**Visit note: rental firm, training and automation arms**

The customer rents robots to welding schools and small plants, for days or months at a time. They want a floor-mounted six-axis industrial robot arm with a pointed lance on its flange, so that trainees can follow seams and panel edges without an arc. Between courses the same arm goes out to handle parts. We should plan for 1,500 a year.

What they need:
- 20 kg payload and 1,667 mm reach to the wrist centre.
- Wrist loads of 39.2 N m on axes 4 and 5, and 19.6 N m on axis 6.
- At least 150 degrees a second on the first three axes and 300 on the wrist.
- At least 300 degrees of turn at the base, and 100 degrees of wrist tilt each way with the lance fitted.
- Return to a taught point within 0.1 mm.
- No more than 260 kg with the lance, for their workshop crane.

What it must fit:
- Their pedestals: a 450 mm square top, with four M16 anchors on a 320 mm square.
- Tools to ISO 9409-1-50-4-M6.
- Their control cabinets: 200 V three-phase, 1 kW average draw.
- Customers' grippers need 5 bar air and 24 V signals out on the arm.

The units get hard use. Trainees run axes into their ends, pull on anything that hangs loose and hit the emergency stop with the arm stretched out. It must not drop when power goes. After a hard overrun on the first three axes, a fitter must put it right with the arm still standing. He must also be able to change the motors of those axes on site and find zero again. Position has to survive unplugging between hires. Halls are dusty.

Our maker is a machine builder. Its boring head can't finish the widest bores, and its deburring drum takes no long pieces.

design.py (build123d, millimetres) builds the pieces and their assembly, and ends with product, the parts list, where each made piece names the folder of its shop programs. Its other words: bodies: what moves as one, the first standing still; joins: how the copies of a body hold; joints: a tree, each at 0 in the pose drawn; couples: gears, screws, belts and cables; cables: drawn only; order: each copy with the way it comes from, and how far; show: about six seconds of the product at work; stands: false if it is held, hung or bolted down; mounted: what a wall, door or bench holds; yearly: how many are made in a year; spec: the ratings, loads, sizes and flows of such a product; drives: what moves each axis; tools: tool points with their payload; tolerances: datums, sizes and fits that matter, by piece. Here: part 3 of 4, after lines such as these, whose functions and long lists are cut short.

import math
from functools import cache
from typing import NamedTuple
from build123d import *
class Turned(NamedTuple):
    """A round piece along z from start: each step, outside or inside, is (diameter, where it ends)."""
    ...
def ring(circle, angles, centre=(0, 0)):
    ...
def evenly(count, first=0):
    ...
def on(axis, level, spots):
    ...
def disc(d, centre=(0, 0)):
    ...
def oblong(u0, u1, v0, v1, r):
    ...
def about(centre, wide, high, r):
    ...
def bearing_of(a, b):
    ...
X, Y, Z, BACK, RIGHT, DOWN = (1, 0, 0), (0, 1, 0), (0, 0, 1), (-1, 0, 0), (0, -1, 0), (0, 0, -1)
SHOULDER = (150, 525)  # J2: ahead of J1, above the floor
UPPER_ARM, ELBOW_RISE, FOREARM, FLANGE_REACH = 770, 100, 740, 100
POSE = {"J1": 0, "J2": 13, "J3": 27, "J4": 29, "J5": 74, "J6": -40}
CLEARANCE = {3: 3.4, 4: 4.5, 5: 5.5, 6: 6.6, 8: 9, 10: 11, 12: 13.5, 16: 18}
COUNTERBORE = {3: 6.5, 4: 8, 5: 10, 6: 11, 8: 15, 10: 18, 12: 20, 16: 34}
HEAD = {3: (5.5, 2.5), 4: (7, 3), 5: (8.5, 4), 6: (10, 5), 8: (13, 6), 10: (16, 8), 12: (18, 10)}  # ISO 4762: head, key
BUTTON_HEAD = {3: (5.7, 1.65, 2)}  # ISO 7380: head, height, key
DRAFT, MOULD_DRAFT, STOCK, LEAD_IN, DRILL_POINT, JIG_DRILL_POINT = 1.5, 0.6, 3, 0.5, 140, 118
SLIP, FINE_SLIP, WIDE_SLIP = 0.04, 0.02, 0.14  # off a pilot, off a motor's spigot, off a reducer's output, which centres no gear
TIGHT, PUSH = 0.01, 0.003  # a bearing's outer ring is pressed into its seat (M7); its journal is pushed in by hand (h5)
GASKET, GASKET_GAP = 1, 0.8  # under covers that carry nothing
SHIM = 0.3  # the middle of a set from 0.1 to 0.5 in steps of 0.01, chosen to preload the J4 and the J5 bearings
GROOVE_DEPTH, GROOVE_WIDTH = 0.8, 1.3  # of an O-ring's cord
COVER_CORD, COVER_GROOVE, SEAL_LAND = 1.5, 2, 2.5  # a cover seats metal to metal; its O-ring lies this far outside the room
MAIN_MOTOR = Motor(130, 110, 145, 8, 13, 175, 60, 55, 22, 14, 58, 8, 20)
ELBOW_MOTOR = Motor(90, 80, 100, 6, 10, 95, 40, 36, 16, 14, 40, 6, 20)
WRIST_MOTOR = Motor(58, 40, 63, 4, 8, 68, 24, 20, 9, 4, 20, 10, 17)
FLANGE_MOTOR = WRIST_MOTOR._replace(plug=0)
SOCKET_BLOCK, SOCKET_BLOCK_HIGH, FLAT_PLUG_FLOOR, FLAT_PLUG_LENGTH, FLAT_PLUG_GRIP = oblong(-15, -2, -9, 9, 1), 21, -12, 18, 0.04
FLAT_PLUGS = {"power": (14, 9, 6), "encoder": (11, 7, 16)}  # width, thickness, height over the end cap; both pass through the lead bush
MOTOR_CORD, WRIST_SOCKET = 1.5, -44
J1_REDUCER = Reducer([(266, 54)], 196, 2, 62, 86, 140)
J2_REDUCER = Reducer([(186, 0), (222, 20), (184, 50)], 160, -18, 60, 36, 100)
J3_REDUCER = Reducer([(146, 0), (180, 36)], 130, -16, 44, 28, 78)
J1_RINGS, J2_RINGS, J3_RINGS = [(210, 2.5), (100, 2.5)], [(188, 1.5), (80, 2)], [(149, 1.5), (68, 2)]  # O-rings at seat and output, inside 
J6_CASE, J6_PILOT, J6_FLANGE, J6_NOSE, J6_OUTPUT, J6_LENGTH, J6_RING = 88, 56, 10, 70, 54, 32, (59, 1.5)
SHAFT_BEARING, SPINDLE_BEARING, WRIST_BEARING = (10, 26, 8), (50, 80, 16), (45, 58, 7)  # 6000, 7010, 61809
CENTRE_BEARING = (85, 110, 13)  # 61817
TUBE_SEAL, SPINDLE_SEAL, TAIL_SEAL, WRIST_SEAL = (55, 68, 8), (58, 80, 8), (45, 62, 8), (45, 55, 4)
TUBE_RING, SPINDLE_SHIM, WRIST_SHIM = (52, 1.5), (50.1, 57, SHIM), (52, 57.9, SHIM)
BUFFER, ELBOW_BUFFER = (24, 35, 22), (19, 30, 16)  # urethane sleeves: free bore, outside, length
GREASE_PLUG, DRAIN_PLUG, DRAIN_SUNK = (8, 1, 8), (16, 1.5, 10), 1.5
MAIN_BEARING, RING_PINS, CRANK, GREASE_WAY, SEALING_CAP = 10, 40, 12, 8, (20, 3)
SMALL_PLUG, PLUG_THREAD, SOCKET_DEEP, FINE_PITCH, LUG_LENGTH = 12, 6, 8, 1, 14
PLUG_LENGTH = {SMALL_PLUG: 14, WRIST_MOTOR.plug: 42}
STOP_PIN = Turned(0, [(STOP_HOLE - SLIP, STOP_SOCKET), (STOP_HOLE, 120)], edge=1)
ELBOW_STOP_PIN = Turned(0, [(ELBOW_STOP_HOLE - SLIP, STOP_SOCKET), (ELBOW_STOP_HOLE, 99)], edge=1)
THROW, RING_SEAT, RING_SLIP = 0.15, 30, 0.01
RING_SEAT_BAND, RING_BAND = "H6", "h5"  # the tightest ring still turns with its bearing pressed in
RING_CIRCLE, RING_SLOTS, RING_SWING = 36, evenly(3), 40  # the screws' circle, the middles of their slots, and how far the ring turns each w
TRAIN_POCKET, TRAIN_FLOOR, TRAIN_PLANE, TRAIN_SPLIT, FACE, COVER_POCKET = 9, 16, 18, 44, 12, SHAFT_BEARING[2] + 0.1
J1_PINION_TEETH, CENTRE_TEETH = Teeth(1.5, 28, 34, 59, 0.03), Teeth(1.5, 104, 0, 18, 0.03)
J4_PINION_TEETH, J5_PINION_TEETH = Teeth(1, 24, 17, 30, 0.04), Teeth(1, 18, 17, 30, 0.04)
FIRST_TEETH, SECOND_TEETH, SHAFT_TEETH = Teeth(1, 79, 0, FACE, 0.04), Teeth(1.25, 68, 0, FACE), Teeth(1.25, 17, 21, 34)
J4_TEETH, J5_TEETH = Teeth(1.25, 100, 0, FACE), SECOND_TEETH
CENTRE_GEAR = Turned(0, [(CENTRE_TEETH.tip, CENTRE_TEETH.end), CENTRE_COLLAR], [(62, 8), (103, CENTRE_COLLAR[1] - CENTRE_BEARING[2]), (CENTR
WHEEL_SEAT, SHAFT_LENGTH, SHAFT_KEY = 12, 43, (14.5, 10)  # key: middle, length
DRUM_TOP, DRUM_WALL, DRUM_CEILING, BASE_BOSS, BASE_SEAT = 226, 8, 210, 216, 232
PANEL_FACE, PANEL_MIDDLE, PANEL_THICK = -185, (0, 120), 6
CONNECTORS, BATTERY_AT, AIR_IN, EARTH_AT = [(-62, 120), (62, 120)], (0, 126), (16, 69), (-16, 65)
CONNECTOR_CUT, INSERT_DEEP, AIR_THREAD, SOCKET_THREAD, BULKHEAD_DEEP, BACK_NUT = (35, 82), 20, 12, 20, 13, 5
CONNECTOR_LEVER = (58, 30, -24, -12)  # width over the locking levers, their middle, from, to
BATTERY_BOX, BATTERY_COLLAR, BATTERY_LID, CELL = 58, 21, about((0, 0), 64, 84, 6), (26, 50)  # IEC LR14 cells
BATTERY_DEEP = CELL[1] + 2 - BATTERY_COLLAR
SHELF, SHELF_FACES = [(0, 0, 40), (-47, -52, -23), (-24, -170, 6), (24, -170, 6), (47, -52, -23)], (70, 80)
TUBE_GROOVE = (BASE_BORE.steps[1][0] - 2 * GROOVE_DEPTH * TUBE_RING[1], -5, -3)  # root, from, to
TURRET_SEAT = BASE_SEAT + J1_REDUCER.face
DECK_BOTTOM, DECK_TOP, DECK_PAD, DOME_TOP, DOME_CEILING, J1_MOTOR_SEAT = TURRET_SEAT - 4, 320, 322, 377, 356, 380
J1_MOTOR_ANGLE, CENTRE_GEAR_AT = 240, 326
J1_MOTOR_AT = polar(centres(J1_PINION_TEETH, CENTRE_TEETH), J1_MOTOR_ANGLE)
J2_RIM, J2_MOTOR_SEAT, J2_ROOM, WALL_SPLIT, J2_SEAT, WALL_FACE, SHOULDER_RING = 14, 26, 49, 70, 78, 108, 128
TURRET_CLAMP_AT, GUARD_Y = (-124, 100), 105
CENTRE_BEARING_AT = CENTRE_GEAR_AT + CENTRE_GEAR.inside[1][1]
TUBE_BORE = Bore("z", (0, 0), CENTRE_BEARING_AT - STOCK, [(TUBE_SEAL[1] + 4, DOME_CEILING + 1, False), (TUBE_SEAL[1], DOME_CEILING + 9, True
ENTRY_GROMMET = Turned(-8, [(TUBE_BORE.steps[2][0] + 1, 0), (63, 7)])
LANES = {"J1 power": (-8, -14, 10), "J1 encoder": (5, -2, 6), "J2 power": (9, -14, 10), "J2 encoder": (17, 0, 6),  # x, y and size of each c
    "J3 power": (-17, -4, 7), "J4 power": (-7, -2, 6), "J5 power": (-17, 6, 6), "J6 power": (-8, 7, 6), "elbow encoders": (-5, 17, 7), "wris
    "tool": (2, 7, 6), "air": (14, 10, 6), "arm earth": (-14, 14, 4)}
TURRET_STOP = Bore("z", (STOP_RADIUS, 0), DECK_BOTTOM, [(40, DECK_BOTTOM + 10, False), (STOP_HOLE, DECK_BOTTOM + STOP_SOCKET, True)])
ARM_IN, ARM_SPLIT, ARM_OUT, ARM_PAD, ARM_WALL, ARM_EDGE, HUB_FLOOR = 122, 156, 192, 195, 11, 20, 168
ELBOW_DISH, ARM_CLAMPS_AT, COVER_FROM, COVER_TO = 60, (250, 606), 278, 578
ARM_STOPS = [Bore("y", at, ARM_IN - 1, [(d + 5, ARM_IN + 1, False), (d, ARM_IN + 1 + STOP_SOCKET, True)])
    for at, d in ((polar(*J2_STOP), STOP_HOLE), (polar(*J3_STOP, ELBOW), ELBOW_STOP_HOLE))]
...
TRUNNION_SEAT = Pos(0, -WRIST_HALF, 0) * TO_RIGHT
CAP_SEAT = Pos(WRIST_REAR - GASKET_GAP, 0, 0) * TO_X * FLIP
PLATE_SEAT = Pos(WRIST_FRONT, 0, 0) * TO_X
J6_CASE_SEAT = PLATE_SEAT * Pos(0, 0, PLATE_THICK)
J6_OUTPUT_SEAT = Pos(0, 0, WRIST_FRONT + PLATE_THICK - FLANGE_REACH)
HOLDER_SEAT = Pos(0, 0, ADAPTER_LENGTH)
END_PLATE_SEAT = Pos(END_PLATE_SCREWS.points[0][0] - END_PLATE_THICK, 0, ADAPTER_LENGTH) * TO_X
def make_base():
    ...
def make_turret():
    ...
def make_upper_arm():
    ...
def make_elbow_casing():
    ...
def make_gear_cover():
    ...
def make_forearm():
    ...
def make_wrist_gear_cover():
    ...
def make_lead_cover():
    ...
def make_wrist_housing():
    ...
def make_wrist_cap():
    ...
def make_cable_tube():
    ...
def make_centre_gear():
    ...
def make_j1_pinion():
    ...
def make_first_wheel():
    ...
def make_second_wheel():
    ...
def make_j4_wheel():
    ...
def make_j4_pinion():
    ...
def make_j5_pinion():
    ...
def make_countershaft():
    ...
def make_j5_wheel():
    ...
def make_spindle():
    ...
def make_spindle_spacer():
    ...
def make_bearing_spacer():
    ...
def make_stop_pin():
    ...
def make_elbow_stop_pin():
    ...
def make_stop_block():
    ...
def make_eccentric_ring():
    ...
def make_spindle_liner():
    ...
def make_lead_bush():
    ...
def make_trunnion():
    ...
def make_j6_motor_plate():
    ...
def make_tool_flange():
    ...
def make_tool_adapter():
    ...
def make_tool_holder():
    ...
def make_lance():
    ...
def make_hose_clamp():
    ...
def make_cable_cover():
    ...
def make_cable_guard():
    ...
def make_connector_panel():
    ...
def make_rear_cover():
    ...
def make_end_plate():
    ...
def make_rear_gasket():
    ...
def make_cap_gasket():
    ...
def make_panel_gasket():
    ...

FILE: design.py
# ---- Bought units


def make_stator(m):
    with BuildPart() as stator:
        prism(about((0, 0), m.side, m.side, m.corner), "z", 0, -m.flange)
        with BuildSketch(Plane.XY.offset(-m.flange)):
            Rectangle(m.side, m.side)
            Rectangle(m.circle - 2 * m.screw - 2, m.circle - 2 * m.screw - 2, rotation=45, mode=Mode.INTERSECT)
        extrude(amount=m.flange - m.stator)
        turn(Turned(-1, [(m.spigot - FINE_SLIP, 3)]))
        pocket(disc(m.shaft + 4.1), "z", -m.stator, 3)
        pocket(disc(m.side / 2 + 1), "z", -m.stator + m.flange, -m.flange)
        ring_groove((m.spigot + 3, MOTOR_CORD), 0, -1)
        with Locations(*ring(m.circle, evenly(4, 45))):
            Hole(CLEARANCE[m.screw] / 2, m.flange)
        if m is WRIST_MOTOR:
            pocket(disc(m.plug, (0, WRIST_SOCKET)), "x", m.side / 2 - SOCKET_DEEP, m.side)
    return stator.part


def make_rotor(m):
    """Shaft with its key, magnet drum, brake disc and code disc."""
    with BuildPart() as rotor:
        back = -m.stator - m.brake
        turn(Turned(back - m.encoder / 4, [(m.shaft + 4, m.shoulder), (m.shaft - TIGHT, m.reach)]))
        prism(disc(m.side / 2), "z", -m.stator + m.flange + 0.1, -m.flange - 0.1)
        prism(disc(0.6 * m.side), "z", -m.stator - 5, -m.stator - 2)
        prism(disc(0.3 * m.side), "z", back - m.encoder / 4, back - m.encoder / 4 + 2)
        key_shape(m.shaft, (m.shoulder + m.reach) / 2, m.reach - m.shoulder - 4)
        tapped(SHAFT_END[m])
    return rotor.part


def make_brake(m):
    with BuildPart() as brake:
        prism(about((0, 0), m.side, m.side, m.side / 5), "z", -m.stator, -m.stator - m.brake)
        with Locations(*on("z", -m.stator, ring(m.circle + m.screw, evenly(4, 45)))):
            Hole(1.5 * m.screw + 0.5, m.brake)
        pocket(disc(m.shaft + 5), "z", -m.stator, -m.stator - m.brake)
        pocket(disc(0.6 * m.side + 2), "z", -m.stator, -m.stator - 5.3)
        if m in (MAIN_MOTOR, ELBOW_MOTOR):
            pocket(disc(m.plug, (0, power_socket(m)[2])), "x", m.side / 2 - SOCKET_DEEP, m.side)
    return brake.part


def power_socket(m):
    return m.side / 2, 0, WRIST_SOCKET if m is WRIST_MOTOR else -m.stator - m.brake / 2


def encoder_socket(m):
    return 0.35 * m.side, 0, -m.stator - m.brake - 0.45 * m.encoder


def make_encoder(m):
    with BuildPart() as cap:
        back = -m.stator - m.brake
        prism(about((0, 0), 0.7 * m.side, 0.7 * m.side, m.side / 6), "z", back, back - m.encoder)
        fillet(edges_at(cap, "z", back - m.encoder), m.side / 16)
        pocket(disc(0.45 * m.side), "z", back, back - m.encoder / 2)
        pocket(disc(0.4 * m.side), "z", back, back - m.encoder + 3)
        if m.plug:
            x, _, z = encoder_socket(m)
            pocket(disc(SMALL_PLUG, (0, z)), "x", x - SOCKET_DEEP, m.side)
        else:
            prism(SOCKET_BLOCK, "z", back - m.encoder, back - m.encoder - SOCKET_BLOCK_HIGH)
            for lead in FLAT_PLUGS:
                add(flat_socket(lead) * make_flat_plug(lead, FLAT_PLUG_GRIP), mode=Mode.SUBTRACT)
    return cap.part

def make_encoder_board(m):
    with BuildPart() as board:
        level = -m.stator - m.brake - m.encoder / 2
        prism(disc(0.45 * m.side), "z", level, level + 1.6)
        prism(about((0.1 * m.side, 0), 6, 8, 0), "z", level, level + m.encoder / 4 - 1)
    return board.part


def make_angle_plug(d):
    """Threaded into a socket at z = 0; the lead leaves toward +x."""
    with BuildPart() as plug:
        reach, _, high = plug_mouth(d)
        turn(Turned(-PLUG_THREAD, [(d, 0), (d + 6, 6), (d + 3, high + d / 2 + 2)]))
        prism(disc(d, (0, high)), "x", 0, reach)
    return plug.part


def plug_mouth(d):
    return d + 12, 0, d / 2 + 7


def make_straight_plug(d):
    with BuildPart() as plug:
        turn(Turned(-PLUG_THREAD, [(d, 0), (d + 3, PLUG_LENGTH[d] - 6), (d - 1, PLUG_LENGTH[d])]))
    return plug.part


def flat_socket(lead):
    m = FLANGE_MOTOR
    return Pos(FLAT_PLUG_FLOOR, 0, -m.stator - m.brake - m.encoder - FLAT_PLUGS[lead][2])


def make_flat_plug(lead, less=0):
    """Keyed by two bevelled corners; the lead leaves toward +x."""
    with BuildPart() as plug:
        prism(about((0, 0), *(size - less for size in FLAT_PLUGS[lead][:2]), 0), "x", 0, FLAT_PLUG_LENGTH)
        chamfer(plug.edges().filter_by(Axis.X).group_by(Axis.Z)[0], 2)
    return plug.part


def disc_room(r):
    """From where to where the cycloidal discs lie, between the main bearings."""
    return r.back + MAIN_BEARING + 2, r.case[-1][1] - MAIN_BEARING - 4


def posts(r, spare, start, end, mode):
    with BuildSketch(Plane.XY.offset(start)) as shape:
        for a in evenly(3):
            with BuildLine(mode=Mode.PRIVATE):
                arc = CenterArc((0, 0), r.crank_circle / 2, a - 19, 38)
            SlotArc(arc, r.carrier / 8 + 2 * spare)
    extrude(shape.sketch, end - start, dir=Z, mode=mode)


def crank_holes(r, d):
    for at in ring(r.crank_circle, evenly(3, 60)):
        pocket(disc(d, at), "z", r.back, disc_room(r)[1] + 4)


def grease_ways(r):
    for at in ring(r.input_d + 2, evenly(3, 60)):
        pocket(disc(GREASE_WAY, at), "z", r.back, r.face)


def make_reducer_case(r, rings, screws, seat):
    with BuildPart() as case:
        low, high = disc_room(r)
        turn(Turned(min(r.back, 0), [(r.case[0][0] - SLIP, r.case[0][1]), *r.case[1:]],
            [(r.carrier + 0.1, low), (r.carrier - 10, high), (r.carrier + 0.1, r.case[-1][1])]))
        with BuildSketch(Plane.XY.offset(low)):
            with PolarLocations(r.carrier / 2 - 5, RING_PINS):
                Circle(2.5)
        extrude(amount=high - low)
        ring_groove(rings[0], 0, 1)
        cleared(screws, seat=seat)
    return case.part


def make_reducer_carrier(r, rings, screws, seat):
    with BuildPart() as carrier:
        (low, high), race = disc_room(r), r.carrier - 2 * MAIN_BEARING - 0.05
        turn(Turned(r.back, [(r.carrier, low - MAIN_BEARING - 0.03), (race, high + MAIN_BEARING + 0.03), (r.carrier - WIDE_SLIP, r.face)], [(r.input_d + 0.1, r.face)]))
        pocket(disc(r.carrier), "z", low, high)
        posts(r, 0, low, high, Mode.ADD)
        crank_holes(r, CRANK)
        grease_ways(r)
        ring_groove(rings[1], r.face, -1)
        tapped(screws, seat=seat)
    return carrier.part


def make_main_bearing(r):
    with BuildPart() as bearing:
        sleeve(r.carrier - 2 * MAIN_BEARING, r.carrier + 0.1, 0, MAIN_BEARING)
    return bearing.part


def make_cycloidal_disc(r):
    # Drawn to the root of its lobes
    with BuildPart() as plate:
        low, high = disc_room(r)
        sleeve(r.input_d + 4, r.carrier - 16, low + 0.1, (low + high) / 2 - 0.5)
        posts(r, 1.5, low, high, Mode.SUBTRACT)
        crank_holes(r, CRANK)
        grease_ways(r)
    return plate.part


def make_crank(r):
    """An eccentric shaft with its planet gear, drawn to the pitch circle."""
    with BuildPart() as crank:
        turn(Turned(r.back - 8, [(r.crank_circle - r.input_d - 0.4, r.back - 1), (CRANK, disc_room(r)[1] + 4)]))
    return crank.part


def make_input_gear(r, m, seat_to_seat, screw):
    """In the motor's frame: keyed on its shaft, and reaching the planets."""
    with BuildPart() as gear:
        end = seat_to_seat + r.face - 12
        turn(Turned(m.shoulder, [(r.input_d, end)], [(m.shaft, m.reach + 1), (CLEARANCE[screw.d], m.reach + screw.grip), (COUNTERBORE[screw.d] + 3, end)]))
        keyway(m.shaft, m.shoulder, m.reach + 1)
    return gear.part


def make_input_sleeve():
    with BuildPart() as part:
        top, bottom = (TURRET_SEAT - z - CENTRE_GEAR_AT for z in disc_room(J1_REDUCER))
        d = J1_REDUCER.input_d
        turn(Turned(BASE_SEAT + 14 - CENTRE_GEAR_AT, [(d, bottom + 0.05), (d + 3, top - 0.05), (d, 0), (CENTRE_GEAR.inside[0][0] - SLIP, 5)], [(57, 5)]))
        tapped(CENTRE_GEAR_SCREWS, seat=CENTRE_GEAR_SEAT)
    return part.part


def make_j6_case():
    """Circular spline and the cross-roller bearing's outer ring."""
    with BuildPart() as case:
        turn(Turned(-3, [(J6_PILOT - SLIP, 0), (J6_CASE, J6_FLANGE), (J6_NOSE, J6_LENGTH - 1)], [(48.2, 18), (J6_OUTPUT + 6.1, 26), (J6_OUTPUT + 0.1, J6_LENGTH - 1)]))
        ring_groove(J6_RING, 0, 1)
        cleared(J6_CASE_SCREWS, seat=J6_CASE_SEAT)
    return case.part


def make_j6_output():
    """Flexspline and the cross-roller bearing's inner ring."""
    with BuildPart() as output:
        turn(Turned(-1, [(48, 18.03), (J6_OUTPUT + 6, 25.97), (J6_OUTPUT, J6_LENGTH)], [(46.4, 17), (14, 24), (20, J6_LENGTH)], 0.3))
        tapped(FLANGE_SCREWS, seat=J6_OUTPUT_SEAT)
        reamed(OUTPUT_DOWEL, -1, J6_OUTPUT_SEAT)
    return output.part


def make_wave_generator():
    with BuildPart() as generator:
        m, end = WRIST_MOTOR, WRIST_MOTOR.reach + J6_INPUT_SCREW.grip
        turn(Turned(m.shoulder, [(18, end - 9), (46.2, end)], [(m.shaft, m.reach + 0.5), (CLEARANCE[3], end)], 0.2))
        keyway(m.shaft, m.shoulder, m.reach + 0.5)
    return generator.part


# ---- Standard parts


@cache
def make_screw(d, length):
    with BuildPart() as screw:
        turn(Turned(-length, [(d, 0), (HEAD[d][0], d)], edge=min(d / 10, 0.6)))
        with BuildSketch(Plane.XY.offset(d)):
            RegularPolygon(HEAD[d][1] / 2, 6, major_radius=False)
        extrude(amount=-0.55 * d, mode=Mode.SUBTRACT)
    return screw.part


def make_button_screw(d, length):
    head, high, key = BUTTON_HEAD[d]
    with BuildPart() as screw:
        turn(Turned(-length, [(d, high / 2)], edge=d / 10))
        with BuildSketch(Plane.XZ):
            with BuildLine():
                rim, crown = (head / 2, 0.15 * high), (0.6 * key, high)
                Polyline(crown, (0, high), (0, 0), (head / 2, 0), rim)
                RadiusArc(rim, crown, -head / 2)
            make_face()
        revolve(axis=Axis.Z)
        with BuildSketch(Plane.XY.offset(high)):
            RegularPolygon(key / 2, 6, major_radius=False)
        extrude(amount=-0.35 * d, mode=Mode.SUBTRACT)
    return screw.part


def make_grease_plug(size):
    d, _, length = size
    with BuildPart() as plug:
        turn(Turned(-length, [(d, 0)]))
        with BuildSketch():
            RegularPolygon(d / 4, 6, major_radius=False)
        extrude(amount=-length / 2, mode=Mode.SUBTRACT)
    return plug.part


def make_pin(d, length):
    with BuildPart() as pin:
        turn(Turned(0, [(d, length)], edge=min(d / 10, 0.6)))
    return pin.part


def make_key(shaft, middle, length):
    with BuildPart() as key:
        key_shape(shaft, middle, length)
    return key.part


def make_washer(bore_d, outside, thick):
    with BuildPart() as washer:
        sleeve(bore_d, outside, 0, thick)
    return washer.part


def make_bearing_ring(size, outer):
    bore_d, outside, wide = size
    track = bore_d + (outside - bore_d) * (0.32 if size is SHAFT_BEARING else 0.45)
    with BuildPart() as part:
        turn(Turned(0, [(outside if outer else track, wide)], [(track + 0.1 if outer else bore_d, wide)], 0.2))
        if size is not SHAFT_BEARING:
            with Locations((0, 0, wide / 2)):
                Torus(track / 2, wide / 5 + 0.05 * outer, mode=Mode.SUBTRACT if outer else Mode.ADD)
    return part.part


def make_lip_seal(size):
    shaft, outside, wide = size
    with BuildPart() as seal:
        spin([(shaft + 2, 0), (outside, 0), (outside, wide), (outside - 3, wide), (outside - 3, 1.5), (shaft + 4, 1.5), (shaft + 4, wide - 0.5), (shaft, wide - 0.5),
            (shaft, wide / 2)])
    return seal.part


def make_o_ring(size):
    with BuildPart() as seal:
        Torus((size[0] + size[1]) / 2, size[1] / 2)
    return seal.part


def make_cover_ring(path):
    """An O-ring, as it lies in a cover's groove."""
    line = sketch(path, "z", GROOVE_DEPTH * COVER_CORD / 2).wire()
    with BuildPart() as seal:
        with BuildSketch(Plane(line @ 0, x_dir=Z, z_dir=line % 0)):
            Circle(COVER_CORD / 2)
        sweep(path=line)
    return seal.part


def make_locknut():
    thread, outside, thick = LOCKNUT
    with BuildPart() as nut:
        spin([(thread, 0), (outside, 0), (outside, thick - 2.5), (outside - 9, thick), (thread, thick)])
        with PolarLocations(outside / 2, 4):
            Box(5, 6, 2 * thick, mode=Mode.SUBTRACT)
    return nut.part


def make_buffer(size):
    with BuildPart() as buffer:
        sleeve(*size[:2], 0, size[2])
    return buffer.part


def make_hose_bush():
    with BuildPart() as bush:
        wide, high, long = CLAMP
        prism(oblong(-wide / 2, wide / 2, 0, high, 3), "y", -long / 2, long / 2)
        for end in (1, -1):
            prism(oblong(-wide / 2 - 2, wide / 2 + 2, 0, high, 3), "y", end * long / 2, end * (long / 2 + 2))
        pocket(disc(HOSE - 2 * BUSH_SQUEEZE, (0, CLAMP[1] / 2)), "y", -CLAMP[2], CLAMP[2])
    return bush.part


def make_lead_clip():
    with BuildPart() as clip:
        half, centre = CLIP_WIDTH / 2, (0, CLIP_OUTSIDE[1] / 2)
        prism(about(centre, *CLIP_OUTSIDE, 1), "x", -half, half)
        prism(oblong(-half, half, -CLIP_TAB - half, 0, 0), "z", 0, CLIP_SCREW.grip)
        pocket(about(centre, 2 * FLAT_LEAD, FLAT_WIDTH, 0), "x", -half, half)
        cleared(CLIP_SCREW, seat=CLIP_SEAT)
    return clip.part


def make_grommet(lanes, hand=1):
    with BuildPart() as grommet:
        turn(GROMMET)
        for x, y, d in lanes.values():
            pocket(about((x, y), d, FLAT_WIDTH, 0) if d == FLAT_LEAD else disc(d, (x, hand * y)), "z", GROMMET.start, GROMMET.outside[-1][1])
    return grommet.part


def make_entry_grommet():
    """Grips the cables at each end of their run up the J1 axis, so that they twist there and not at their plugs."""
    with BuildPart() as grommet:
        turn(ENTRY_GROMMET)
        for x, y, d in LANES.values():
            pocket(disc(d, (x, y)), "z", ENTRY_GROMMET.start, ENTRY_GROMMET.outside[-1][1])
    return grommet.part


def make_connector():
    """A size 16B bulkhead housing with its insert and two locking levers; the panel's outer face is z = 0."""
    with BuildPart() as connector:
        prism(about((0, 0), 43, 113, 4), "z", 0, -CONNECTOR_SCREWS.grip)
        prism(about((0, 0), 43, 93, 5), "z", 0, -28)
        wide, start, *levels = CONNECTOR_LEVER
        for side in (1, -1):
            prism(about((0, side * start), wide, 28, 3), "z", *levels)
        prism(about((0, 0), CONNECTOR_CUT[0] - 1, CONNECTOR_CUT[1] - 1, 3), "z", 0, INSERT_DEEP)
        pocket(about((0, 0), 36, 84, 3), "z", -28, -10)
        with Locations((0, 0, -15)), GridLocations(9, 9, 3, 8):
            Cylinder(1.25, 10)
        cleared(CONNECTOR_SCREWS._replace(points=CONNECTOR_SCREWS.points[:4]), seat=PANEL_SEAT * Pos(*CONNECTORS[0]))
    return connector.part


def make_battery_box():
    with BuildPart() as box:
        prism(BATTERY_LID, "z", 0, -BATTERY_COLLAR)
        prism(about((0, 0), BATTERY_BOX - 1, BATTERY_BOX - 1, 4), "z", 0, BATTERY_DEEP)
        with Locations((0, 0, CELL[1] / 2 - BATTERY_COLLAR)), GridLocations(CELL[0] + 1, CELL[0] + 1, 2, 2):
            Cylinder(CELL[0] / 2 + 0.2, CELL[1], mode=Mode.SUBTRACT)
        cleared(BATTERY_SCREWS, seat=PANEL_SEAT * Pos(*BATTERY_AT))
    return box.part


def make_battery_lid():
    with BuildPart() as lid:
        prism(BATTERY_LID, "z", -BATTERY_COLLAR, -BATTERY_SCREWS.grip)
        cleared(BATTERY_SCREWS, seat=PANEL_SEAT * Pos(*BATTERY_AT))
    return lid.part


def make_bulkhead(d):
    """An air union or round socket, through a panel whose outer face is z = 0."""
    with BuildPart() as fitting:
        turn(Turned(-16, [(d + 1, 0), (d, BULKHEAD_DEEP)]))
        with BuildSketch():
            RegularPolygon(d / 2 + 2, 6, major_radius=False)
        extrude(amount=-5)
        pocket(disc(d - 5), "z", -16, -4)
        if d == AIR_THREAD:
            pocket(disc(4), "z", -16, BULKHEAD_DEEP)
    return fitting.part


def make_back_nut(d):
    with BuildPart() as nut:
        with BuildSketch():
            RegularPolygon(d / 2 + 2, 6, major_radius=False)
            Circle(d / 2, mode=Mode.SUBTRACT)
        extrude(amount=BACK_NUT)
    return nut.part


def make_earth_lug():
    with BuildPart() as lug:
        prism([(0, 0, 5), (0, LUG_LENGTH, 2.5)], "z", 0, EARTH_SCREW.grip)
        pocket(disc(5.3), "z", 0, EARTH_SCREW.grip)
    return lug.part



BASE = Rot(0, 0, -90)
TURRET = BASE * Rot(0, 0, POSE["J1"])
UPPER = TURRET * Pos(SHOULDER[0], 0, SHOULDER[1]) * Rot(0, POSE["J2"], 0)
CASING = UPPER * Pos(0, 0, UPPER_ARM) * Rot(0, POSE["J3"], 0)
FORE = CASING * Pos(0, 0, ELBOW_RISE) * Rot(POSE["J4"], 0, 0)
HAND = FORE * Pos(FOREARM, 0, 0) * Rot(0, POSE["J5"], 0)
TOOL = HAND * Pos(FLANGE_REACH, 0, 0) * TO_X * Rot(0, 0, POSE["J6"])


def spot(frame, *point):
    return [round(v, 3) for v in (frame * Pos(*point)).position]


def heading(frame, way):
    return [round(v, 6) for v in (frame * Pos(*way)).position - frame.position]


def meshing(angle, wheel, wheel_at, pinion, pinion_at):
    """The angle at which a pinion's teeth fall into those of a wheel that stands at angle."""
    line = bearing_of(wheel_at, pinion_at)
    return line + 180 - (180 - wheel.count * (line - angle)) / pinion.count


class Train(NamedTuple):
    """The places of a three-stage spur train."""

    frame: Location
    first: Location
    second: Location
    rotor: Location


def train(frame, angle, wheel, wheel_at, second_at, first_at, pinion, motor_at):
    second = meshing(angle, wheel, wheel_at, SHAFT_TEETH, second_at)
    first = meshing(second, SECOND_TEETH, second_at, SHAFT_TEETH, first_at)
    rotor = meshing(first, FIRST_TEETH, first_at, pinion, motor_at)
    return Train(frame, frame * Pos(*first_at, TRAIN_POCKET) * Rot(0, 0, first), frame * Pos(*second_at, TRAIN_POCKET + SHAFT_LENGTH) * Rot(0, 0, second) * FLIP,
        frame * Pos(*motor_at) * Rot(0, 0, rotor))


def eccentric_rings(frame, ring_centres, shafts):
    """The four rings of a train, in the order of their bearings."""
    ends = [Pos(0, 0, TRAIN_POCKET), Pos(0, 0, TRAIN_SPLIT + COVER_POCKET) * FLIP]
    return [frame * Pos(*at) * Rot(0, 0, bearing_of(at, shaft)) * end for at, shaft, way in zip(ring_centres, shafts, (1, -1)) for end in ends[::way]]


J4_TRAIN = train(CASING * Pos(J4_MOTOR_SEAT, 0, 0) * TO_X, POSE["J4"], J4_TEETH, J4_AT, J4_SECOND, J4_FIRST, J4_PINION_TEETH, J4_MOTOR_AT)
J5_TRAIN = train(FORE * Pos(0, J5_MOTOR_SEAT, 0) * TO_Y, POSE["J5"], J5_TEETH, J5_AT, J5_SECOND, J5_FIRST, J5_PINION_TEETH, J5_MOTOR_AT)
SHAFTS = [J4_TRAIN.first, J4_TRAIN.second, J5_TRAIN.first, J5_TRAIN.second]
SHAFT_BEARINGS = [shaft * Pos(0, 0, z) for shaft in SHAFTS for z in (0, SHAFT_LENGTH - SHAFT_BEARING[2])]
ECCENTRIC_RINGS = eccentric_rings(J4_TRAIN.frame, J4_RING_SEATS, (J4_FIRST, J4_SECOND)) + eccentric_rings(J5_TRAIN.frame, J5_RING_SEATS, (J5_FIRST, J5_SECOND))
MOTORS = {
    1: TURRET * Pos(*J1_MOTOR_AT, J1_MOTOR_SEAT) * Rot(0, 0, J1_MOTOR_ANGLE - 90) * FLIP,
    2: TURRET * Pos(SHOULDER[0], J2_MOTOR_SEAT, SHOULDER[1]) * TO_Y * Rot(0, 0, 180),
    3: CASING * Pos(0, J3_MOTOR_SEAT, 0) * TO_Y * Rot(0, 0, 180),
    4: J4_TRAIN.frame * Pos(*J4_MOTOR_AT) * Rot(0, 0, -90),
    5: J5_TRAIN.frame * Pos(*J5_MOTOR_AT) * Rot(0, 0, 180),
    6: HAND * PLATE_SEAT * Rot(0, 0, 180),
}
ROTORS = {**MOTORS, 1: TURRET * Pos(*J1_MOTOR_AT, J1_MOTOR_SEAT) * Rot(0, 0, meshing(0, CENTRE_TEETH, (0, 0), J1_PINION_TEETH, J1_MOTOR_AT)) * FLIP, 4: J4_TRAIN.rotor,
    5: J5_TRAIN.rotor}
MOTOR_OF = {1: MAIN_MOTOR, 2: MAIN_MOTOR, 3: ELBOW_MOTOR, 4: WRIST_MOTOR, 5: WRIST_MOTOR, 6: FLANGE_MOTOR}
MAIN_AXES, WRIST_AXES = (1, 2), (4, 5)
# A plug's lead leaves toward the motor's flange, or sideways or (at J4) away from the flange where that way is taken.
POWER_PLUGS = {k: MOTORS[k] * Plane(power_socket(m), x_dir={3: Y, 4: DOWN}.get(k, Z), z_dir=X).location for k, m in MOTOR_OF.items() if m.plug}
ENCODER_PLUGS = {k: MOTORS[k] * Plane(encoder_socket(MOTOR_OF[k]), x_dir=way, z_dir=X).location for k, way in ((1, Y), (2, RIGHT), (3, Y), (4, DOWN), (5, Z))}
CASES = {1: TURRET * J1_REDUCER_SEAT, 2: TURRET * J2_CASE_SEAT, 3: CASING * J3_CASE_SEAT}
CARRIERS = {1: BASE * J1_REDUCER_SEAT, 2: UPPER * J2_CARRIER_SEAT, 3: UPPER * J3_CARRIER_SEAT}
REDUCER_OF = {1: J1_REDUCER, 2: J2_REDUCER, 3: J3_REDUCER}
CLAMPS = [  # the hose runs along +y of each
    TURRET * Pos(*TURRET_CLAMP_AT, DECK_PAD),
    UPPER * Plane((0, ARM_PAD, ARM_CLAMPS_AT[0]), x_dir=BACK, z_dir=Y).location,
    CASING * Plane((REAR_COVER_SEAT.position.X, *ELBOW_CLAMP_AT), x_dir=DOWN, z_dir=BACK).location,
    UPPER * Plane((0, ARM_PAD, ARM_CLAMPS_AT[1]), x_dir=BACK, z_dir=Y).location,
]
STOPS = [frame * pointing(on(hole.axis, hole.steps[-1][1], [hole.centre])[0], way)
    for frame, hole, way in ((TURRET, TURRET_STOP, DOWN), (UPPER, ARM_STOPS[0], RIGHT), (UPPER, ARM_STOPS[1], RIGHT))]
GREASE_BOLTS = [(TURRET, J1_PLUGS), (TURRET, J2_INLET), (UPPER, J2_OUTLET), (UPPER, J3_OUTLET), (CASING, J3_INLET)]
PANEL_AT, GEAR_COVER_AT, REAR_COVER_AT, J5_COVER_AT, SPINDLE_AT = BASE * PANEL_SEAT, CASING * GEAR_COVER_SEAT, CASING * REAR_COVER_SEAT, FORE * J5_COVER_SEAT, FORE * TO_X
ARM_LUG_AT = UPPER * Pos(*ARM_EARTH_SCREW.points[0]) * TO_Y
GRIP_AT = BASE * Pos(0, 0, SHELF_FACES[1])
GROMMET_AT = CASING * Pos(GROMMET_BORE.centre[0], GROMMET_BORE.steps[0][1], GROMMET_BORE.centre[1]) * TO_RIGHT
LEAD_GRIP_AT = SPINDLE_AT * Pos(*LEAD_GRIP, LEAD_WEB_FACES[1]) * Rot(0, 0, -90)
BUSH_AT = HAND * TRUNNION_SEAT * Pos(0, 0, TRUNNION.outside[-1][1])
UNDER_COVER = Pos(0, 0, -(GASKET + GASKET_GAP) / 2)


def copies(piece, places):
    return [place * piece for place in places]


def of(places, axes):
    return [places[k] for k in axes]


def seats(frame, pattern, lift=0):
    return [frame * pointing(p, pattern.way) * Pos(0, 0, lift) for p in pattern.points]


def screwed(frame, s):
    return copies(make_screw(s.d, s.length), seats(frame, s, s.head))


def washers(frame, s):
    return copies(make_washer(*s.washer), seats(frame, s, s.grip))


def dowelled(frame, s):
    return copies(make_pin(s.d, s.length), seats(frame, s, -s.length / 2))


def ringed(size, places, level=0, way=1):
    return copies(make_o_ring(size), [place * Pos(0, 0, level + way * GROOVE_DEPTH * size[1] / 2) for place in places])


def main_bearings(k):
    low, high = disc_room(REDUCER_OF[k])
    return copies(make_main_bearing(REDUCER_OF[k]), [CASES[k] * Pos(0, 0, z) for z in (low - MAIN_BEARING, high)])


def discs(k):
    low, high = disc_room(REDUCER_OF[k])
    return copies(make_cycloidal_disc(REDUCER_OF[k]), [CARRIERS[k] * Pos(0, 0, z) for z in (0, (high - low) / 2 + 0.4)])


def cranks(k):
    return copies(make_crank(REDUCER_OF[k]), [CARRIERS[k] * Pos(*at) for at in ring(REDUCER_OF[k].crank_circle, evenly(3, 60))])


if __name__ == "__main__":
    spindle_bearings = [SPINDLE_AT * Pos(0, 0, x) for x in (FRONT_BEARING_AT, CASING_FRONT)]
    wrist_bearings = [FORE * Pos(FOREARM, y, 0) * TO_Y for y in (LEFT_BEARING_AT, FORK_RIGHT)]
    assembly = Compound(children=[
        BASE * make_base(),  # Base-1
        BASE * TUBE_SEAT * make_cable_tube(),  # Cable tube-1
        BASE * TUBE_SEAT * Pos(0, 0, sum(TUBE_GROOVE[1:]) / 2) * make_o_ring(TUBE_RING),  # Tube O-ring-1
        PANEL_AT * make_connector_panel(),  # Connector panel-1
        PANEL_AT * Pos(0, 0, PANEL_THICK + GASKET_GAP) * UNDER_COVER * make_panel_gasket(),  # Panel gasket-1
        PANEL_AT * Pos(*CONNECTORS[0]) * make_connector(),  # Power connector-1
        PANEL_AT * Pos(*CONNECTORS[1]) * make_connector(),  # Signal connector-1
        PANEL_AT * Pos(*BATTERY_AT) * make_battery_box(),  # Battery box-1
        PANEL_AT * Pos(*BATTERY_AT) * make_battery_lid(),  # Battery lid-1
        *copies(make_pin(*CELL), [PANEL_AT * Pos(*BATTERY_AT, -BATTERY_COLLAR) * at for at in GridLocations(CELL[0] + 1, CELL[0] + 1, 2, 2)]),  # Cell
        *copies(make_earth_lug(), [PANEL_AT * PANEL_LUG_SEAT, ARM_LUG_AT, BASE * BASE_LUG_SEAT]),  # Earth lug
        BASE * STOP_BLOCK_SEAT * make_stop_block(),  # Stop block-1
        *copies(make_bulkhead(AIR_THREAD), [PANEL_AT * Pos(*AIR_IN), REAR_COVER_AT * Pos(*AIR_OUT)]),  # Air union
        *copies(make_back_nut(AIR_THREAD), [PANEL_AT * Pos(*AIR_IN, PANEL_THICK), REAR_COVER_AT * Pos(*AIR_OUT, REAR_THICK)]),  # Union nut
        CASES[1] * make_reducer_case(J1_REDUCER, J1_RINGS, J1_CASE_SCREWS, J1_REDUCER_SEAT),  # J1 reducer case-1
        CARRIERS[1] * make_reducer_carrier(J1_REDUCER, J1_RINGS, J1_CARRIER_SCREWS, J1_REDUCER_SEAT),  # J1 reducer carrier-1
        *main_bearings(1),  # J1 main bearing
        *discs(1),  # J1 cycloidal disc
        *cranks(1),  # J1 eccentric
        TURRET * CENTRE_GEAR_SEAT * make_input_sleeve(),  # J1 input gear-1
        *ringed(J1_RINGS[0], [CASES[1]]),  # J1 case O-ring
        *ringed(J1_RINGS[1], [CARRIERS[1]], J1_REDUCER.face, -1),  # J1 carrier O-ring
        TURRET * CENTRE_GEAR_SEAT * make_centre_gear(),  # Centre gear-1
        TURRET * Pos(0, 0, CENTRE_BEARING_AT) * make_bearing_ring(CENTRE_BEARING, False),  # Centre bearing inner-1

        TURRET * Pos(0, 0, CENTRE_BEARING_AT) * make_bearing_ring(CENTRE_BEARING, True),  # Centre bearing outer-1
        TURRET * make_turret(),  # Turret-1
        TURRET * Pos(0, 0, TUBE_BORE.steps[1][1]) * FLIP * make_lip_seal(TUBE_SEAL),  # Tube seal-1
        ROTORS[1] * make_j1_pinion(),  # J1 pinion-1
        TURRET * Pos(0, 0, DOME_TOP) * make_entry_grommet(),  # Entry grommet-1
        GRIP_AT * make_entry_grommet(),  # Base grommet-1
        *copies(make_stator(MAIN_MOTOR), of(MOTORS, MAIN_AXES)),  # Main motor stator
        *copies(make_rotor(MAIN_MOTOR), of(ROTORS, MAIN_AXES)),  # Main motor rotor
        *copies(make_brake(MAIN_MOTOR), of(MOTORS, MAIN_AXES)),  # Main motor brake
        *copies(make_encoder(MAIN_MOTOR), of(MOTORS, MAIN_AXES)),  # Main motor encoder
        *copies(make_encoder_board(MAIN_MOTOR), of(MOTORS, MAIN_AXES)),  # Main motor encoder board
        *ringed((MAIN_MOTOR.spigot + 3, MOTOR_CORD), of(MOTORS, MAIN_AXES), way=-1),  # Main motor O-ring
        TURRET * make_cable_guard(),  # Cable guard-1
        CASES[2] * make_reducer_case(J2_REDUCER, J2_RINGS, J2_CASE_SCREWS, J2_CASE_SEAT),  # J2 reducer case-1
        CARRIERS[2] * make_reducer_carrier(J2_REDUCER, J2_RINGS, J2_CARRIER_SCREWS, J2_CARRIER_SEAT),  # J2 reducer carrier-1
        *main_bearings(2),  # J2 main bearing
        *discs(2),  # J2 cycloidal disc
        *cranks(2),  # J2 eccentric
        ROTORS[2] * make_input_gear(J2_REDUCER, MAIN_MOTOR, J2_SEAT - J2_MOTOR_SEAT, J2_INPUT_SCREW),  # J2 input gear-1
        *ringed(J2_RINGS[0], [CASES[2]]),  # J2 case O-ring
        *ringed(J2_RINGS[1], [CARRIERS[2]], J2_REDUCER.face, -1),  # J2 carrier O-ring
        UPPER * make_upper_arm(),  # Upper arm-1
        UPPER * Pos(0, ARM_PAD, (COVER_FROM + COVER_TO) / 2) * TO_Y * make_cable_cover(),  # Cable cover-1
        *copies(make_hose_clamp(), CLAMPS),  # Hose clamp
        *copies(make_hose_bush(), CLAMPS),  # Hose bush
        *copies(make_stop_pin(), STOPS[:2]),  # Stop pin
        STOPS[2] * make_elbow_stop_pin(),  # Elbow stop pin-1
        *copies(make_buffer(BUFFER), [at * Pos(0, 0, STOP_PIN.outside[-1][1] - BUFFER[2] - 1) for at in STOPS[:2]]),  # Stop buffer
        STOPS[2] * Pos(0, 0, ELBOW_STOP_PIN.outside[-1][1] - ELBOW_BUFFER[2] - 1) * make_buffer(ELBOW_BUFFER),  # Elbow stop buffer-1
        CASES[3] * make_reducer_case(J3_REDUCER, J3_RINGS, J3_CASE_SCREWS, J3_CASE_SEAT),  # J3 reducer case-1
        CARRIERS[3] * make_reducer_carrier(J3_REDUCER, J3_RINGS, J3_CARRIER_SCREWS, J3_CARRIER_SEAT),  # J3 reducer carrier-1
        *main_bearings(3),  # J3 main bearing
        *discs(3),  # J3 cycloidal disc
        *cranks(3),  # J3 eccentric
        ROTORS[3] * make_input_gear(J3_REDUCER, ELBOW_MOTOR, J3_SEAT - J3_MOTOR_SEAT, J3_INPUT_SCREW),  # J3 input gear-1
        *ringed(J3_RINGS[0], [CASES[3]]),  # J3 case O-ring
        *ringed(J3_RINGS[1], [CARRIERS[3]], J3_REDUCER.face, -1),  # J3 carrier O-ring
        CASING * make_elbow_casing(),  # Elbow casing-1
        MOTORS[3] * make_stator(ELBOW_MOTOR),  # Elbow motor stator-1
        ROTORS[3] * make_rotor(ELBOW_MOTOR),  # Elbow motor rotor-1
        MOTORS[3] * make_brake(ELBOW_MOTOR),  # Elbow motor brake-1
        MOTORS[3] * make_encoder(ELBOW_MOTOR),  # Elbow motor encoder-1
        MOTORS[3] * make_encoder_board(ELBOW_MOTOR),  # Elbow motor encoder board-1
        *ringed((ELBOW_MOTOR.spigot + 3, MOTOR_CORD), [MOTORS[3]], way=-1),  # Elbow motor O-ring
        REAR_COVER_AT * make_rear_cover(),  # Rear cover-1
        REAR_COVER_AT * Pos(0, 0, REAR_THICK + GASKET_GAP) * UNDER_COVER * make_rear_gasket(),  # Rear gasket-1
        GROMMET_AT * make_grommet(ELBOW_LANES),  # Grommet-1
        REAR_COVER_AT * Pos(*TOOL_SOCKET_AT) * make_bulkhead(SOCKET_THREAD),  # Tool socket-1
        REAR_COVER_AT * Pos(*TOOL_SOCKET_AT, REAR_THICK) * make_back_nut(SOCKET_THREAD),  # Socket nut-1
        GEAR_COVER_AT * make_gear_cover(),  # Gear cover-1
        GEAR_COVER_AT * make_cover_ring(J4_SEAL),  # J4 cover O-ring-1
        *copies(make_stator(WRIST_MOTOR), of(MOTORS, WRIST_AXES)),  # Wrist motor stator
        *copies(make_rotor(WRIST_MOTOR), of(ROTORS, WRIST_AXES)),  # Wrist motor rotor
        *copies(make_brake(WRIST_MOTOR), of(MOTORS, WRIST_AXES)),  # Wrist motor brake
        *copies(make_encoder(WRIST_MOTOR), of(MOTORS, WRIST_AXES)),  # Wrist motor encoder
        *copies(make_encoder_board(WRIST_MOTOR), of(MOTORS, WRIST_AXES)),  # Wrist motor encoder board
        MOTORS[6] * make_stator(FLANGE_MOTOR),  # Flange motor stator-1
        ROTORS[6] * make_rotor(FLANGE_MOTOR),  # Flange motor rotor-1
        MOTORS[6] * make_brake(FLANGE_MOTOR),  # Flange motor brake-1
        MOTORS[6] * make_encoder(FLANGE_MOTOR),  # Flange motor encoder-1
        MOTORS[6] * make_encoder_board(FLANGE_MOTOR),  # Flange motor encoder board-1
        *ringed((WRIST_MOTOR.spigot + 3, MOTOR_CORD), of(MOTORS, WRIST_AXES), way=-1),  # Wrist motor O-ring
        *ringed((FLANGE_MOTOR.spigot + 3, MOTOR_CORD), [MOTORS[6]], way=-1),  # Flange motor O-ring
        ROTORS[4] * make_j4_pinion(),  # J4 pinion-1
        ROTORS[5] * make_j5_pinion(),  # J5 pinion-1
        *copies(make_countershaft(), SHAFTS),  # Countershaft
        *copies(make_key(WHEEL_SEAT, *SHAFT_KEY), SHAFTS),  # Wheel key
        *copies(make_first_wheel(), [shaft * Pos(0, 0, SHAFT_TEETH.start - FACE) for shaft in SHAFTS[::2]]),  # First wheel
        *copies(make_second_wheel(), [shaft * Pos(0, 0, SHAFT_TEETH.start - FACE) for shaft in SHAFTS[1::2]]),  # Second wheel
        *copies(make_bearing_ring(SHAFT_BEARING, False), SHAFT_BEARINGS),  # Shaft bearing inner
        *copies(make_bearing_ring(SHAFT_BEARING, True), SHAFT_BEARINGS),  # Shaft bearing outer
        *copies(make_eccentric_ring(), ECCENTRIC_RINGS),  # Eccentric ring
        *copies(make_button_screw(RING_SCREWS.d, RING_SCREWS.length), [at for seat in ECCENTRIC_RINGS for at in seats(seat, RING_SCREWS, RING_SCREWS.head)]),  # Ring screw, thread lock
        SPINDLE_AT * make_spindle(),  # Spindle-1
        SPINDLE_AT * Pos(0, 0, SPINDLE_FACE) * make_spindle_liner(),  # Spindle liner-1
        SPINDLE_AT * make_key(SPINDLE_BEARING[0], *SPINDLE_KEY),  # Spindle key-1
        SPINDLE_AT * Pos(0, 0, J4_MOTOR_SEAT + TRAIN_PLANE) * make_j4_wheel(),  # J4 wheel-1
        SPINDLE_AT * Pos(0, 0, J4_MOTOR_SEAT + TRAIN_PLANE + FACE) * make_spindle_spacer(),  # Spindle spacer-1
        SPINDLE_AT * Pos(0, 0, LOCKNUT_AT - LOCKNUT[2]) * make_locknut(),  # Locknut-1
        *copies(make_bearing_ring(SPINDLE_BEARING, False), spindle_bearings),  # Spindle bearing inner
        *copies(make_bearing_ring(SPINDLE_BEARING, True), spindle_bearings),  # Spindle bearing outer
        spindle_bearings[1] * Pos(0, 0, SPINDLE_BEARING[2]) * make_washer(*SPINDLE_SHIM),  # Spindle shim-1
        spindle_bearings[1] * Pos(0, 0, SPINDLE_BEARING[2] + SHIM) * make_bearing_spacer(),  # Bearing spacer-1
        GEAR_COVER_AT * Pos(*J4_AT, COVER_NOSE - LEAD_IN) * FLIP * make_lip_seal(SPINDLE_SEAL),  # Spindle seal-1
        CASING * Pos(SPINDLE_BORE.steps[1][1], *J4_AT) * TO_X * make_lip_seal(TAIL_SEAL),  # Tail seal-1
        FORE * make_forearm(),  # Forearm-1
        LEAD_GRIP_AT * make_grommet(WRIST_LANES, -1),  # Forearm grommet-1
        J5_COVER_AT * make_wrist_gear_cover(),  # Wrist gear cover-1
        J5_COVER_AT * make_cover_ring(J5_SEAL),  # J5 cover O-ring-1
        FORE * LEAD_COVER_SEAT * make_cover_ring(LEAD_SEAL),  # Lead cover O-ring-1
        FORE * LEAD_COVER_SEAT * make_lead_cover(),  # Lead cover-1
        FORE * CLIP_SEAT * make_lead_clip(),  # Lead clip-1
        *copies(make_bearing_ring(WRIST_BEARING, False), wrist_bearings),  # Wrist bearing inner
        *copies(make_bearing_ring(WRIST_BEARING, True), wrist_bearings),  # Wrist bearing outer
        wrist_bearings[1] * Pos(0, 0, WRIST_BEARING[2]) * make_washer(*WRIST_SHIM),  # Wrist shim-1
        wrist_bearings[0] * Pos(0, 0, -WRIST_SEAL[2] - LEAD_IN) * make_lip_seal(WRIST_SEAL),  # Wrist seal-1
        wrist_bearings[1] * Pos(0, 0, WRIST_BEARING[2] + SHIM + LEAD_IN) * make_lip_seal(WRIST_SEAL),  # Wrist seal-2
        HAND * make_wrist_housing(),  # Wrist housing-1
        HAND * J5_WHEEL_SEAT * make_j5_wheel(),  # J5 wheel-1
        HAND * TRUNNION_SEAT * make_trunnion(),  # Trunnion-1
        BUSH_AT * make_lead_bush(),  # Lead bush-1
        HAND * CAP_SEAT * UNDER_COVER * make_cap_gasket(),  # Cap gasket-1
        HAND * PLATE_SEAT * make_cover_ring(PLATE_SEAL),  # Plate O-ring-1
        HAND * CAP_SEAT * make_wrist_cap(),  # Wrist cap-1
        HAND * PLATE_SEAT * make_j6_motor_plate(),  # J6 motor plate-1
        HAND * J6_CASE_SEAT * make_j6_case(),  # J6 circular spline-1
        TOOL * J6_OUTPUT_SEAT * make_j6_output(),  # J6 flexspline-1
        ROTORS[6] * make_wave_generator(),  # J6 wave generator-1
        *ringed(J6_RING, [HAND * J6_CASE_SEAT]),  # J6 O-ring
        TOOL * J6_OUTPUT_SEAT * Pos(0, 0, J6_LENGTH - 6) * make_pin(*SEALING_CAP),  # Sealing cap-1
        TOOL * make_tool_flange(),  # Tool flange-1
        TOOL * make_tool_adapter(),  # Tool adapter-1
        TOOL * HOLDER_SEAT * make_tool_holder(),  # Tool holder-1
        TOOL * END_PLATE_SEAT * make_end_plate(),  # End plate-1
        TOOL * HOLDER_SEAT * Pos(0, 0, HOLDER_THICK) * make_lance(),  # Lance-1
        *dowelled(CASING, GEAR_COVER_DOWELS),  # Gear cover dowel
        *dowelled(FORE, J5_COVER_DOWELS) + dowelled(TOOL, FLANGE_DOWEL) + dowelled(TOOL, HOLDER_DOWELS),  # Dowel
        *dowelled(HAND, PLATE_DOWELS) + dowelled(TOOL, OUTPUT_DOWEL),  # Wrist dowel
        *dowelled(HAND, J5_WHEEL_DOWELS),  # J5 wheel dowel
        *dowelled(BASE, STOP_DOWELS),  # Stop dowel
        *copies(make_grease_plug(GREASE_PLUG), seats(GEAR_COVER_AT, J4_PORTS) + seats(J5_COVER_AT, J5_PORTS)),  # Grease plug
        *copies(make_grease_plug(DRAIN_PLUG), seats(BASE, J1_OUTLET, -DRAIN_SUNK)),  # Drain plug
        *copies(make_angle_plug(MAIN_MOTOR.plug), of(POWER_PLUGS, (1, 2, 3))),  # Power plug
        *copies(make_angle_plug(SMALL_PLUG), of(ENCODER_PLUGS, (1, 2, 3, 4))),  # Angle plug
        ENCODER_PLUGS[5] * make_straight_plug(SMALL_PLUG),  # Straight plug-1
        POWER_PLUGS[4] * make_angle_plug(WRIST_MOTOR.plug),  # J4 power plug-1
        POWER_PLUGS[5] * make_straight_plug(WRIST_MOTOR.plug),  # J5 power plug-1
        MOTORS[6] * flat_socket("power") * make_flat_plug("power"),  # J6 power plug-1
        MOTORS[6] * flat_socket("encoder") * make_flat_plug("encoder"),  # J6 encoder plug-1
        *[bolt for port in GREASE_BOLTS for bolt in screwed(*port)],  # Sealing bolt
        *[washer for port in GREASE_BOLTS for washer in washers(*port)],  # Sealing washer
        *washers(BASE, EARTH_SCREW),  # Earth washer
        *washers(BASE, BASE_EARTH_SCREW),  # Base earth washer
        *washers(UPPER, ARM_EARTH_SCREW),  # Arm earth washer
        *washers(ROTORS[1], PINION_SCREW),  # Pinion washer
        *washers(ROTORS[4], WRIST_PINION_SCREW),  # J4 pinion washer
        *washers(ROTORS[5], WRIST_PINION_SCREW),  # J5 pinion washer
        *washers(UPPER, J2_CARRIER_SCREWS),  # J2 carrier washer
        *washers(UPPER, J3_CARRIER_SCREWS),  # J3 carrier washer
        *screwed(BASE, J1_CARRIER_SCREWS),  # J1 carrier screw
        *screwed(BASE, TUBE_SCREWS),  # Tube screw
        *screwed(BASE, PANEL_SCREWS),  # Panel screw
        *screwed(BASE, CONNECTOR_SCREWS),  # Connector screw
        *screwed(BASE, BATTERY_SCREWS),  # Battery screw
        *screwed(BASE, EARTH_SCREW),  # Earth screw
        *screwed(BASE, BASE_EARTH_SCREW),  # Base earth screw
        *screwed(BASE, STOP_BLOCK_SCREWS),  # Stop block screw
        *screwed(TURRET, J1_STOP_SCREW),  # J1 stop screw
        *screwed(UPPER, ARM_STOP_SCREWS),  # Arm stop screw
        *screwed(TURRET, CENTRE_GEAR_SCREWS),  # Centre gear screw
        *screwed(ROTORS[1], PINION_SCREW),  # Pinion screw
        *screwed(ROTORS[2], J2_INPUT_SCREW),  # J2 input screw
        *screwed(ROTORS[3], J3_INPUT_SCREW),  # J3 input screw
        *screwed(ROTORS[4], WRIST_PINION_SCREW),  # J4 pinion screw
        *screwed(ROTORS[5], WRIST_PINION_SCREW),  # J5 pinion screw
        *screwed(ROTORS[6], J6_INPUT_SCREW),  # J6 input screw
        *screwed(TURRET, J1_CASE_SCREWS),  # J1 case screw
        *screwed(TURRET, J1_MOTOR_SCREWS),  # J1 motor screw
        *screwed(TURRET, J2_CASE_SCREWS),  # J2 case screw
        *screwed(TURRET, J2_MOTOR_SCREWS),  # J2 motor screw
        *screwed(TURRET, GUARD_SCREWS),  # Guard screw
        *screwed(TURRET, TURRET_CLAMP_SCREWS),  # Turret clamp screw
        *screwed(UPPER, J2_CARRIER_SCREWS),  # J2 carrier screw
        *screwed(UPPER, J3_CARRIER_SCREWS),  # J3 carrier screw
        *screwed(UPPER, ARM_CLAMP_SCREWS),  # Arm clamp screw
        *screwed(UPPER, ARM_EARTH_SCREW),  # Arm earth screw
        *screwed(UPPER, CABLE_COVER_SCREWS),  # Cable cover screw
        *screwed(CASING, J3_CASE_SCREWS),  # J3 case screw
        *screwed(CASING, J3_MOTOR_SCREWS),  # J3 motor screw
        *screwed(CASING, J4_MOTOR_SCREWS),  # J4 motor screw
        *screwed(CASING, GEAR_COVER_SCREWS),  # Gear cover screw
        *screwed(CASING, REAR_COVER_SCREWS),  # Rear cover screw
        *screwed(CASING, ELBOW_CLAMP_SCREWS),  # Elbow clamp screw
        *screwed(FORE, SPINDLE_SCREWS),  # Spindle screw
        *screwed(FORE, J5_MOTOR_SCREWS),  # J5 motor screw
        *screwed(FORE, J5_COVER_SCREWS),  # Wrist gear cover screw
        *screwed(FORE, LEAD_COVER_SCREWS),  # Lead cover screw
        *screwed(FORE, CLIP_SCREW),  # Lead clip screw
        *screwed(HAND, J5_WHEEL_SCREWS),  # J5 wheel screw
        *screwed(HAND, TRUNNION_SCREWS),  # Trunnion screw
        *screwed(HAND, WRIST_CAP_SCREWS),  # Wrist cap screw
        *screwed(HAND, J6_MOTOR_SCREWS),  # J6 motor screw
        *screwed(HAND, J6_CASE_SCREWS),  # J6 case screw
        *screwed(TOOL, FLANGE_SCREWS),  # Flange screw
        *screwed(TOOL, ADAPTER_SCREWS),  # Adapter screw

        *screwed(TOOL, HOLDER_SCREWS),  # Holder screw
        *screwed(TOOL, END_PLATE_SCREWS),  # End plate screw
    ])


# ---- The product: pieces

YELLOW, ALUMINIUM, GEAR_STEEL = "#f9bd2b paint", "aluminium A356", "case-hardening steel 16MnCr5"
FRAMES = {"base": BASE, "turret": TURRET, "J1 input": TURRET, "upper arm": UPPER, "elbow": CASING, "forearm": FORE, "wrist": HAND, "flange": TOOL,
    **{f"J{k} rotor": at for k, at in ROTORS.items()}}
SCREWS = {
    "base": {"J1 carrier": J1_CARRIER_SCREWS, "Tube": TUBE_SCREWS, "Panel": PANEL_SCREWS, "Connector": CONNECTOR_SCREWS, "Battery": BATTERY_SCREWS, "Earth": EARTH_SCREW,
        "Base earth": BASE_EARTH_SCREW, "Stop block": STOP_BLOCK_SCREWS},
    "J1 input": {"Centre gear": CENTRE_GEAR_SCREWS},
    "J1 rotor": {"Pinion": PINION_SCREW},
    "J2 rotor": {"J2 input": J2_INPUT_SCREW},
    "J3 rotor": {"J3 input": J3_INPUT_SCREW},
    "J4 rotor": {"J4 pinion": WRIST_PINION_SCREW},
    "J5 rotor": {"J5 pinion": WRIST_PINION_SCREW},
    "J6 rotor": {"J6 input": J6_INPUT_SCREW},
    "turret": {"J1 case": J1_CASE_SCREWS, "J1 motor": J1_MOTOR_SCREWS, "J2 case": J2_CASE_SCREWS, "J2 motor": J2_MOTOR_SCREWS, "Guard": GUARD_SCREWS,
        "Turret clamp": TURRET_CLAMP_SCREWS, "J1 stop": J1_STOP_SCREW},
    "upper arm": {"J2 carrier": J2_CARRIER_SCREWS, "J3 carrier": J3_CARRIER_SCREWS, "Arm clamp": ARM_CLAMP_SCREWS, "Cable cover": CABLE_COVER_SCREWS,
        "Arm earth": ARM_EARTH_SCREW, "Arm stop": ARM_STOP_SCREWS},
    "elbow": {"J3 case": J3_CASE_SCREWS, "J3 motor": J3_MOTOR_SCREWS, "J4 motor": J4_MOTOR_SCREWS, "Gear cover": GEAR_COVER_SCREWS, "Rear cover": REAR_COVER_SCREWS,
        "Elbow clamp": ELBOW_CLAMP_SCREWS},
    "forearm": {"Spindle": SPINDLE_SCREWS, "J5 motor": J5_MOTOR_SCREWS, "Wrist gear cover": J5_COVER_SCREWS, "Lead cover": LEAD_COVER_SCREWS, "Lead clip": CLIP_SCREW},
    "wrist": {"J5 wheel": J5_WHEEL_SCREWS, "Trunnion": TRUNNION_SCREWS, "Wrist cap": WRIST_CAP_SCREWS, "J6 motor": J6_MOTOR_SCREWS, "J6 case": J6_CASE_SCREWS},
    "flange": {"Flange": FLANGE_SCREWS, "Adapter": ADAPTER_SCREWS, "Holder": HOLDER_SCREWS, "End plate": END_PLATE_SCREWS},
}
PAINTED_OVER = ("Gear cover", "Wrist gear cover", "Lead cover", "Wrist cap")
SMALL_SERVO, SMALL_SERVO_GRAMS = "AC servo motor 200 V 400 W, 1.1 N m to 3500 rpm, 5000 rpm at most, with shaft oil seal, 1.3 N m brake and absolute encoder", (850, 330, 350, 30, 3)
MOTOR_COPY = {1: ("Main", 1), 2: ("Main", 2), 3: ("Elbow", 1), 4: ("Wrist", 1), 5: ("Wrist", 2), 6: ("Flange", 1)}


def some(name, *numbers):
    return [f"{name}-{n}" for n in numbers]


def every(name, count):
    return some(name, *range(1, count + 1))


def ring_screws(*rings):
    count = len(RING_SLOTS)
    return some("Ring screw, thread lock", *(count * (n - 1) + k + 1 for n in rings for k in range(count)))


def motor_part(k, part):
    return "{0} motor {2}-{1}".format(*MOTOR_COPY[k], part)


def motor_body(k):
    return [motor_part(k, part) for part in ("stator", "brake", "encoder", "encoder board")]


def case_parts(k):
    return [f"J{k} reducer case-1", *every(f"J{k} main bearing", 2)]


def carrier_parts(k):
    return [f"J{k} reducer carrier-1", *every(f"J{k} cycloidal disc", 2), *every(f"J{k} eccentric", 3)]


def made(names, material, finish):
    return {name: {"folder": name.lower().replace(" ", "_"), "material": material, "finish": finish} for name in names}


def bought(what, material, finish, grams, threads=()):
    return {"bought": what, "material": material, "finish": finish, "grams": grams, **({"threads": list(threads)} if threads else {})}


def thread(male, d, pitch, start, end):
    return {"male": male, "d": d, "pitch": pitch, "from": list(start), "to": list(end)}


def taps(s, seat=Location()):
    return [thread(False, s.d, s.pitch, spot(at, 0, 0, 0), spot(at, 0, 0, -s.thread)) for at in seats(seat.inverse(), s)]


def socket_thread(d, at):
    return [thread(False, d, FINE_PITCH, at, (at[0] - SOCKET_DEEP, *at[1:]))]


def stub_thread(d, length):
    return [thread(True, d, FINE_PITCH, (0, 0, 0), (0, 0, length))]


def flat_ring(what, size, grams):
    return bought(what + " {} x {} x {}".format(*size), "steel", "steel", grams)


def back_nut(d, grams):
    return bought(f"bulkhead lock nut M{d}x{FINE_PITCH}", "brass", "nickel", grams, [thread(False, d, FINE_PITCH, (0, 0, 0), (0, 0, BACK_NUT))])


def taper_plug(size, grams):
    d, pitch, length = size
    return bought(f"taper screw plug DIN 906 M{d}x{pitch}", "steel", YELLOW, grams, [thread(True, d, pitch, (0, 0, 0), (0, 0, -length))])


def o_ring(size):
    return {"bought": f"ORING {size[0]}x{size[1]}", "material": "rubber NBR"}


def cover_ring(path):
    bore_d = math.floor(sketch(path).wire().length / math.pi - COVER_CORD)
    return {"bought": f"O-ring {bore_d} x {COVER_CORD}", "material": "rubber NBR", "finish": "black rubber"}


def ring_seat_bands(bores):
    return {"features": [{"at": list(on(b.axis, (b.mouth + end) / 2, [b.centre])[0]), "d": d, "size": RING_SEAT_BAND} for b in bores for d, end, _ in b.steps if d == RING_SEAT]}
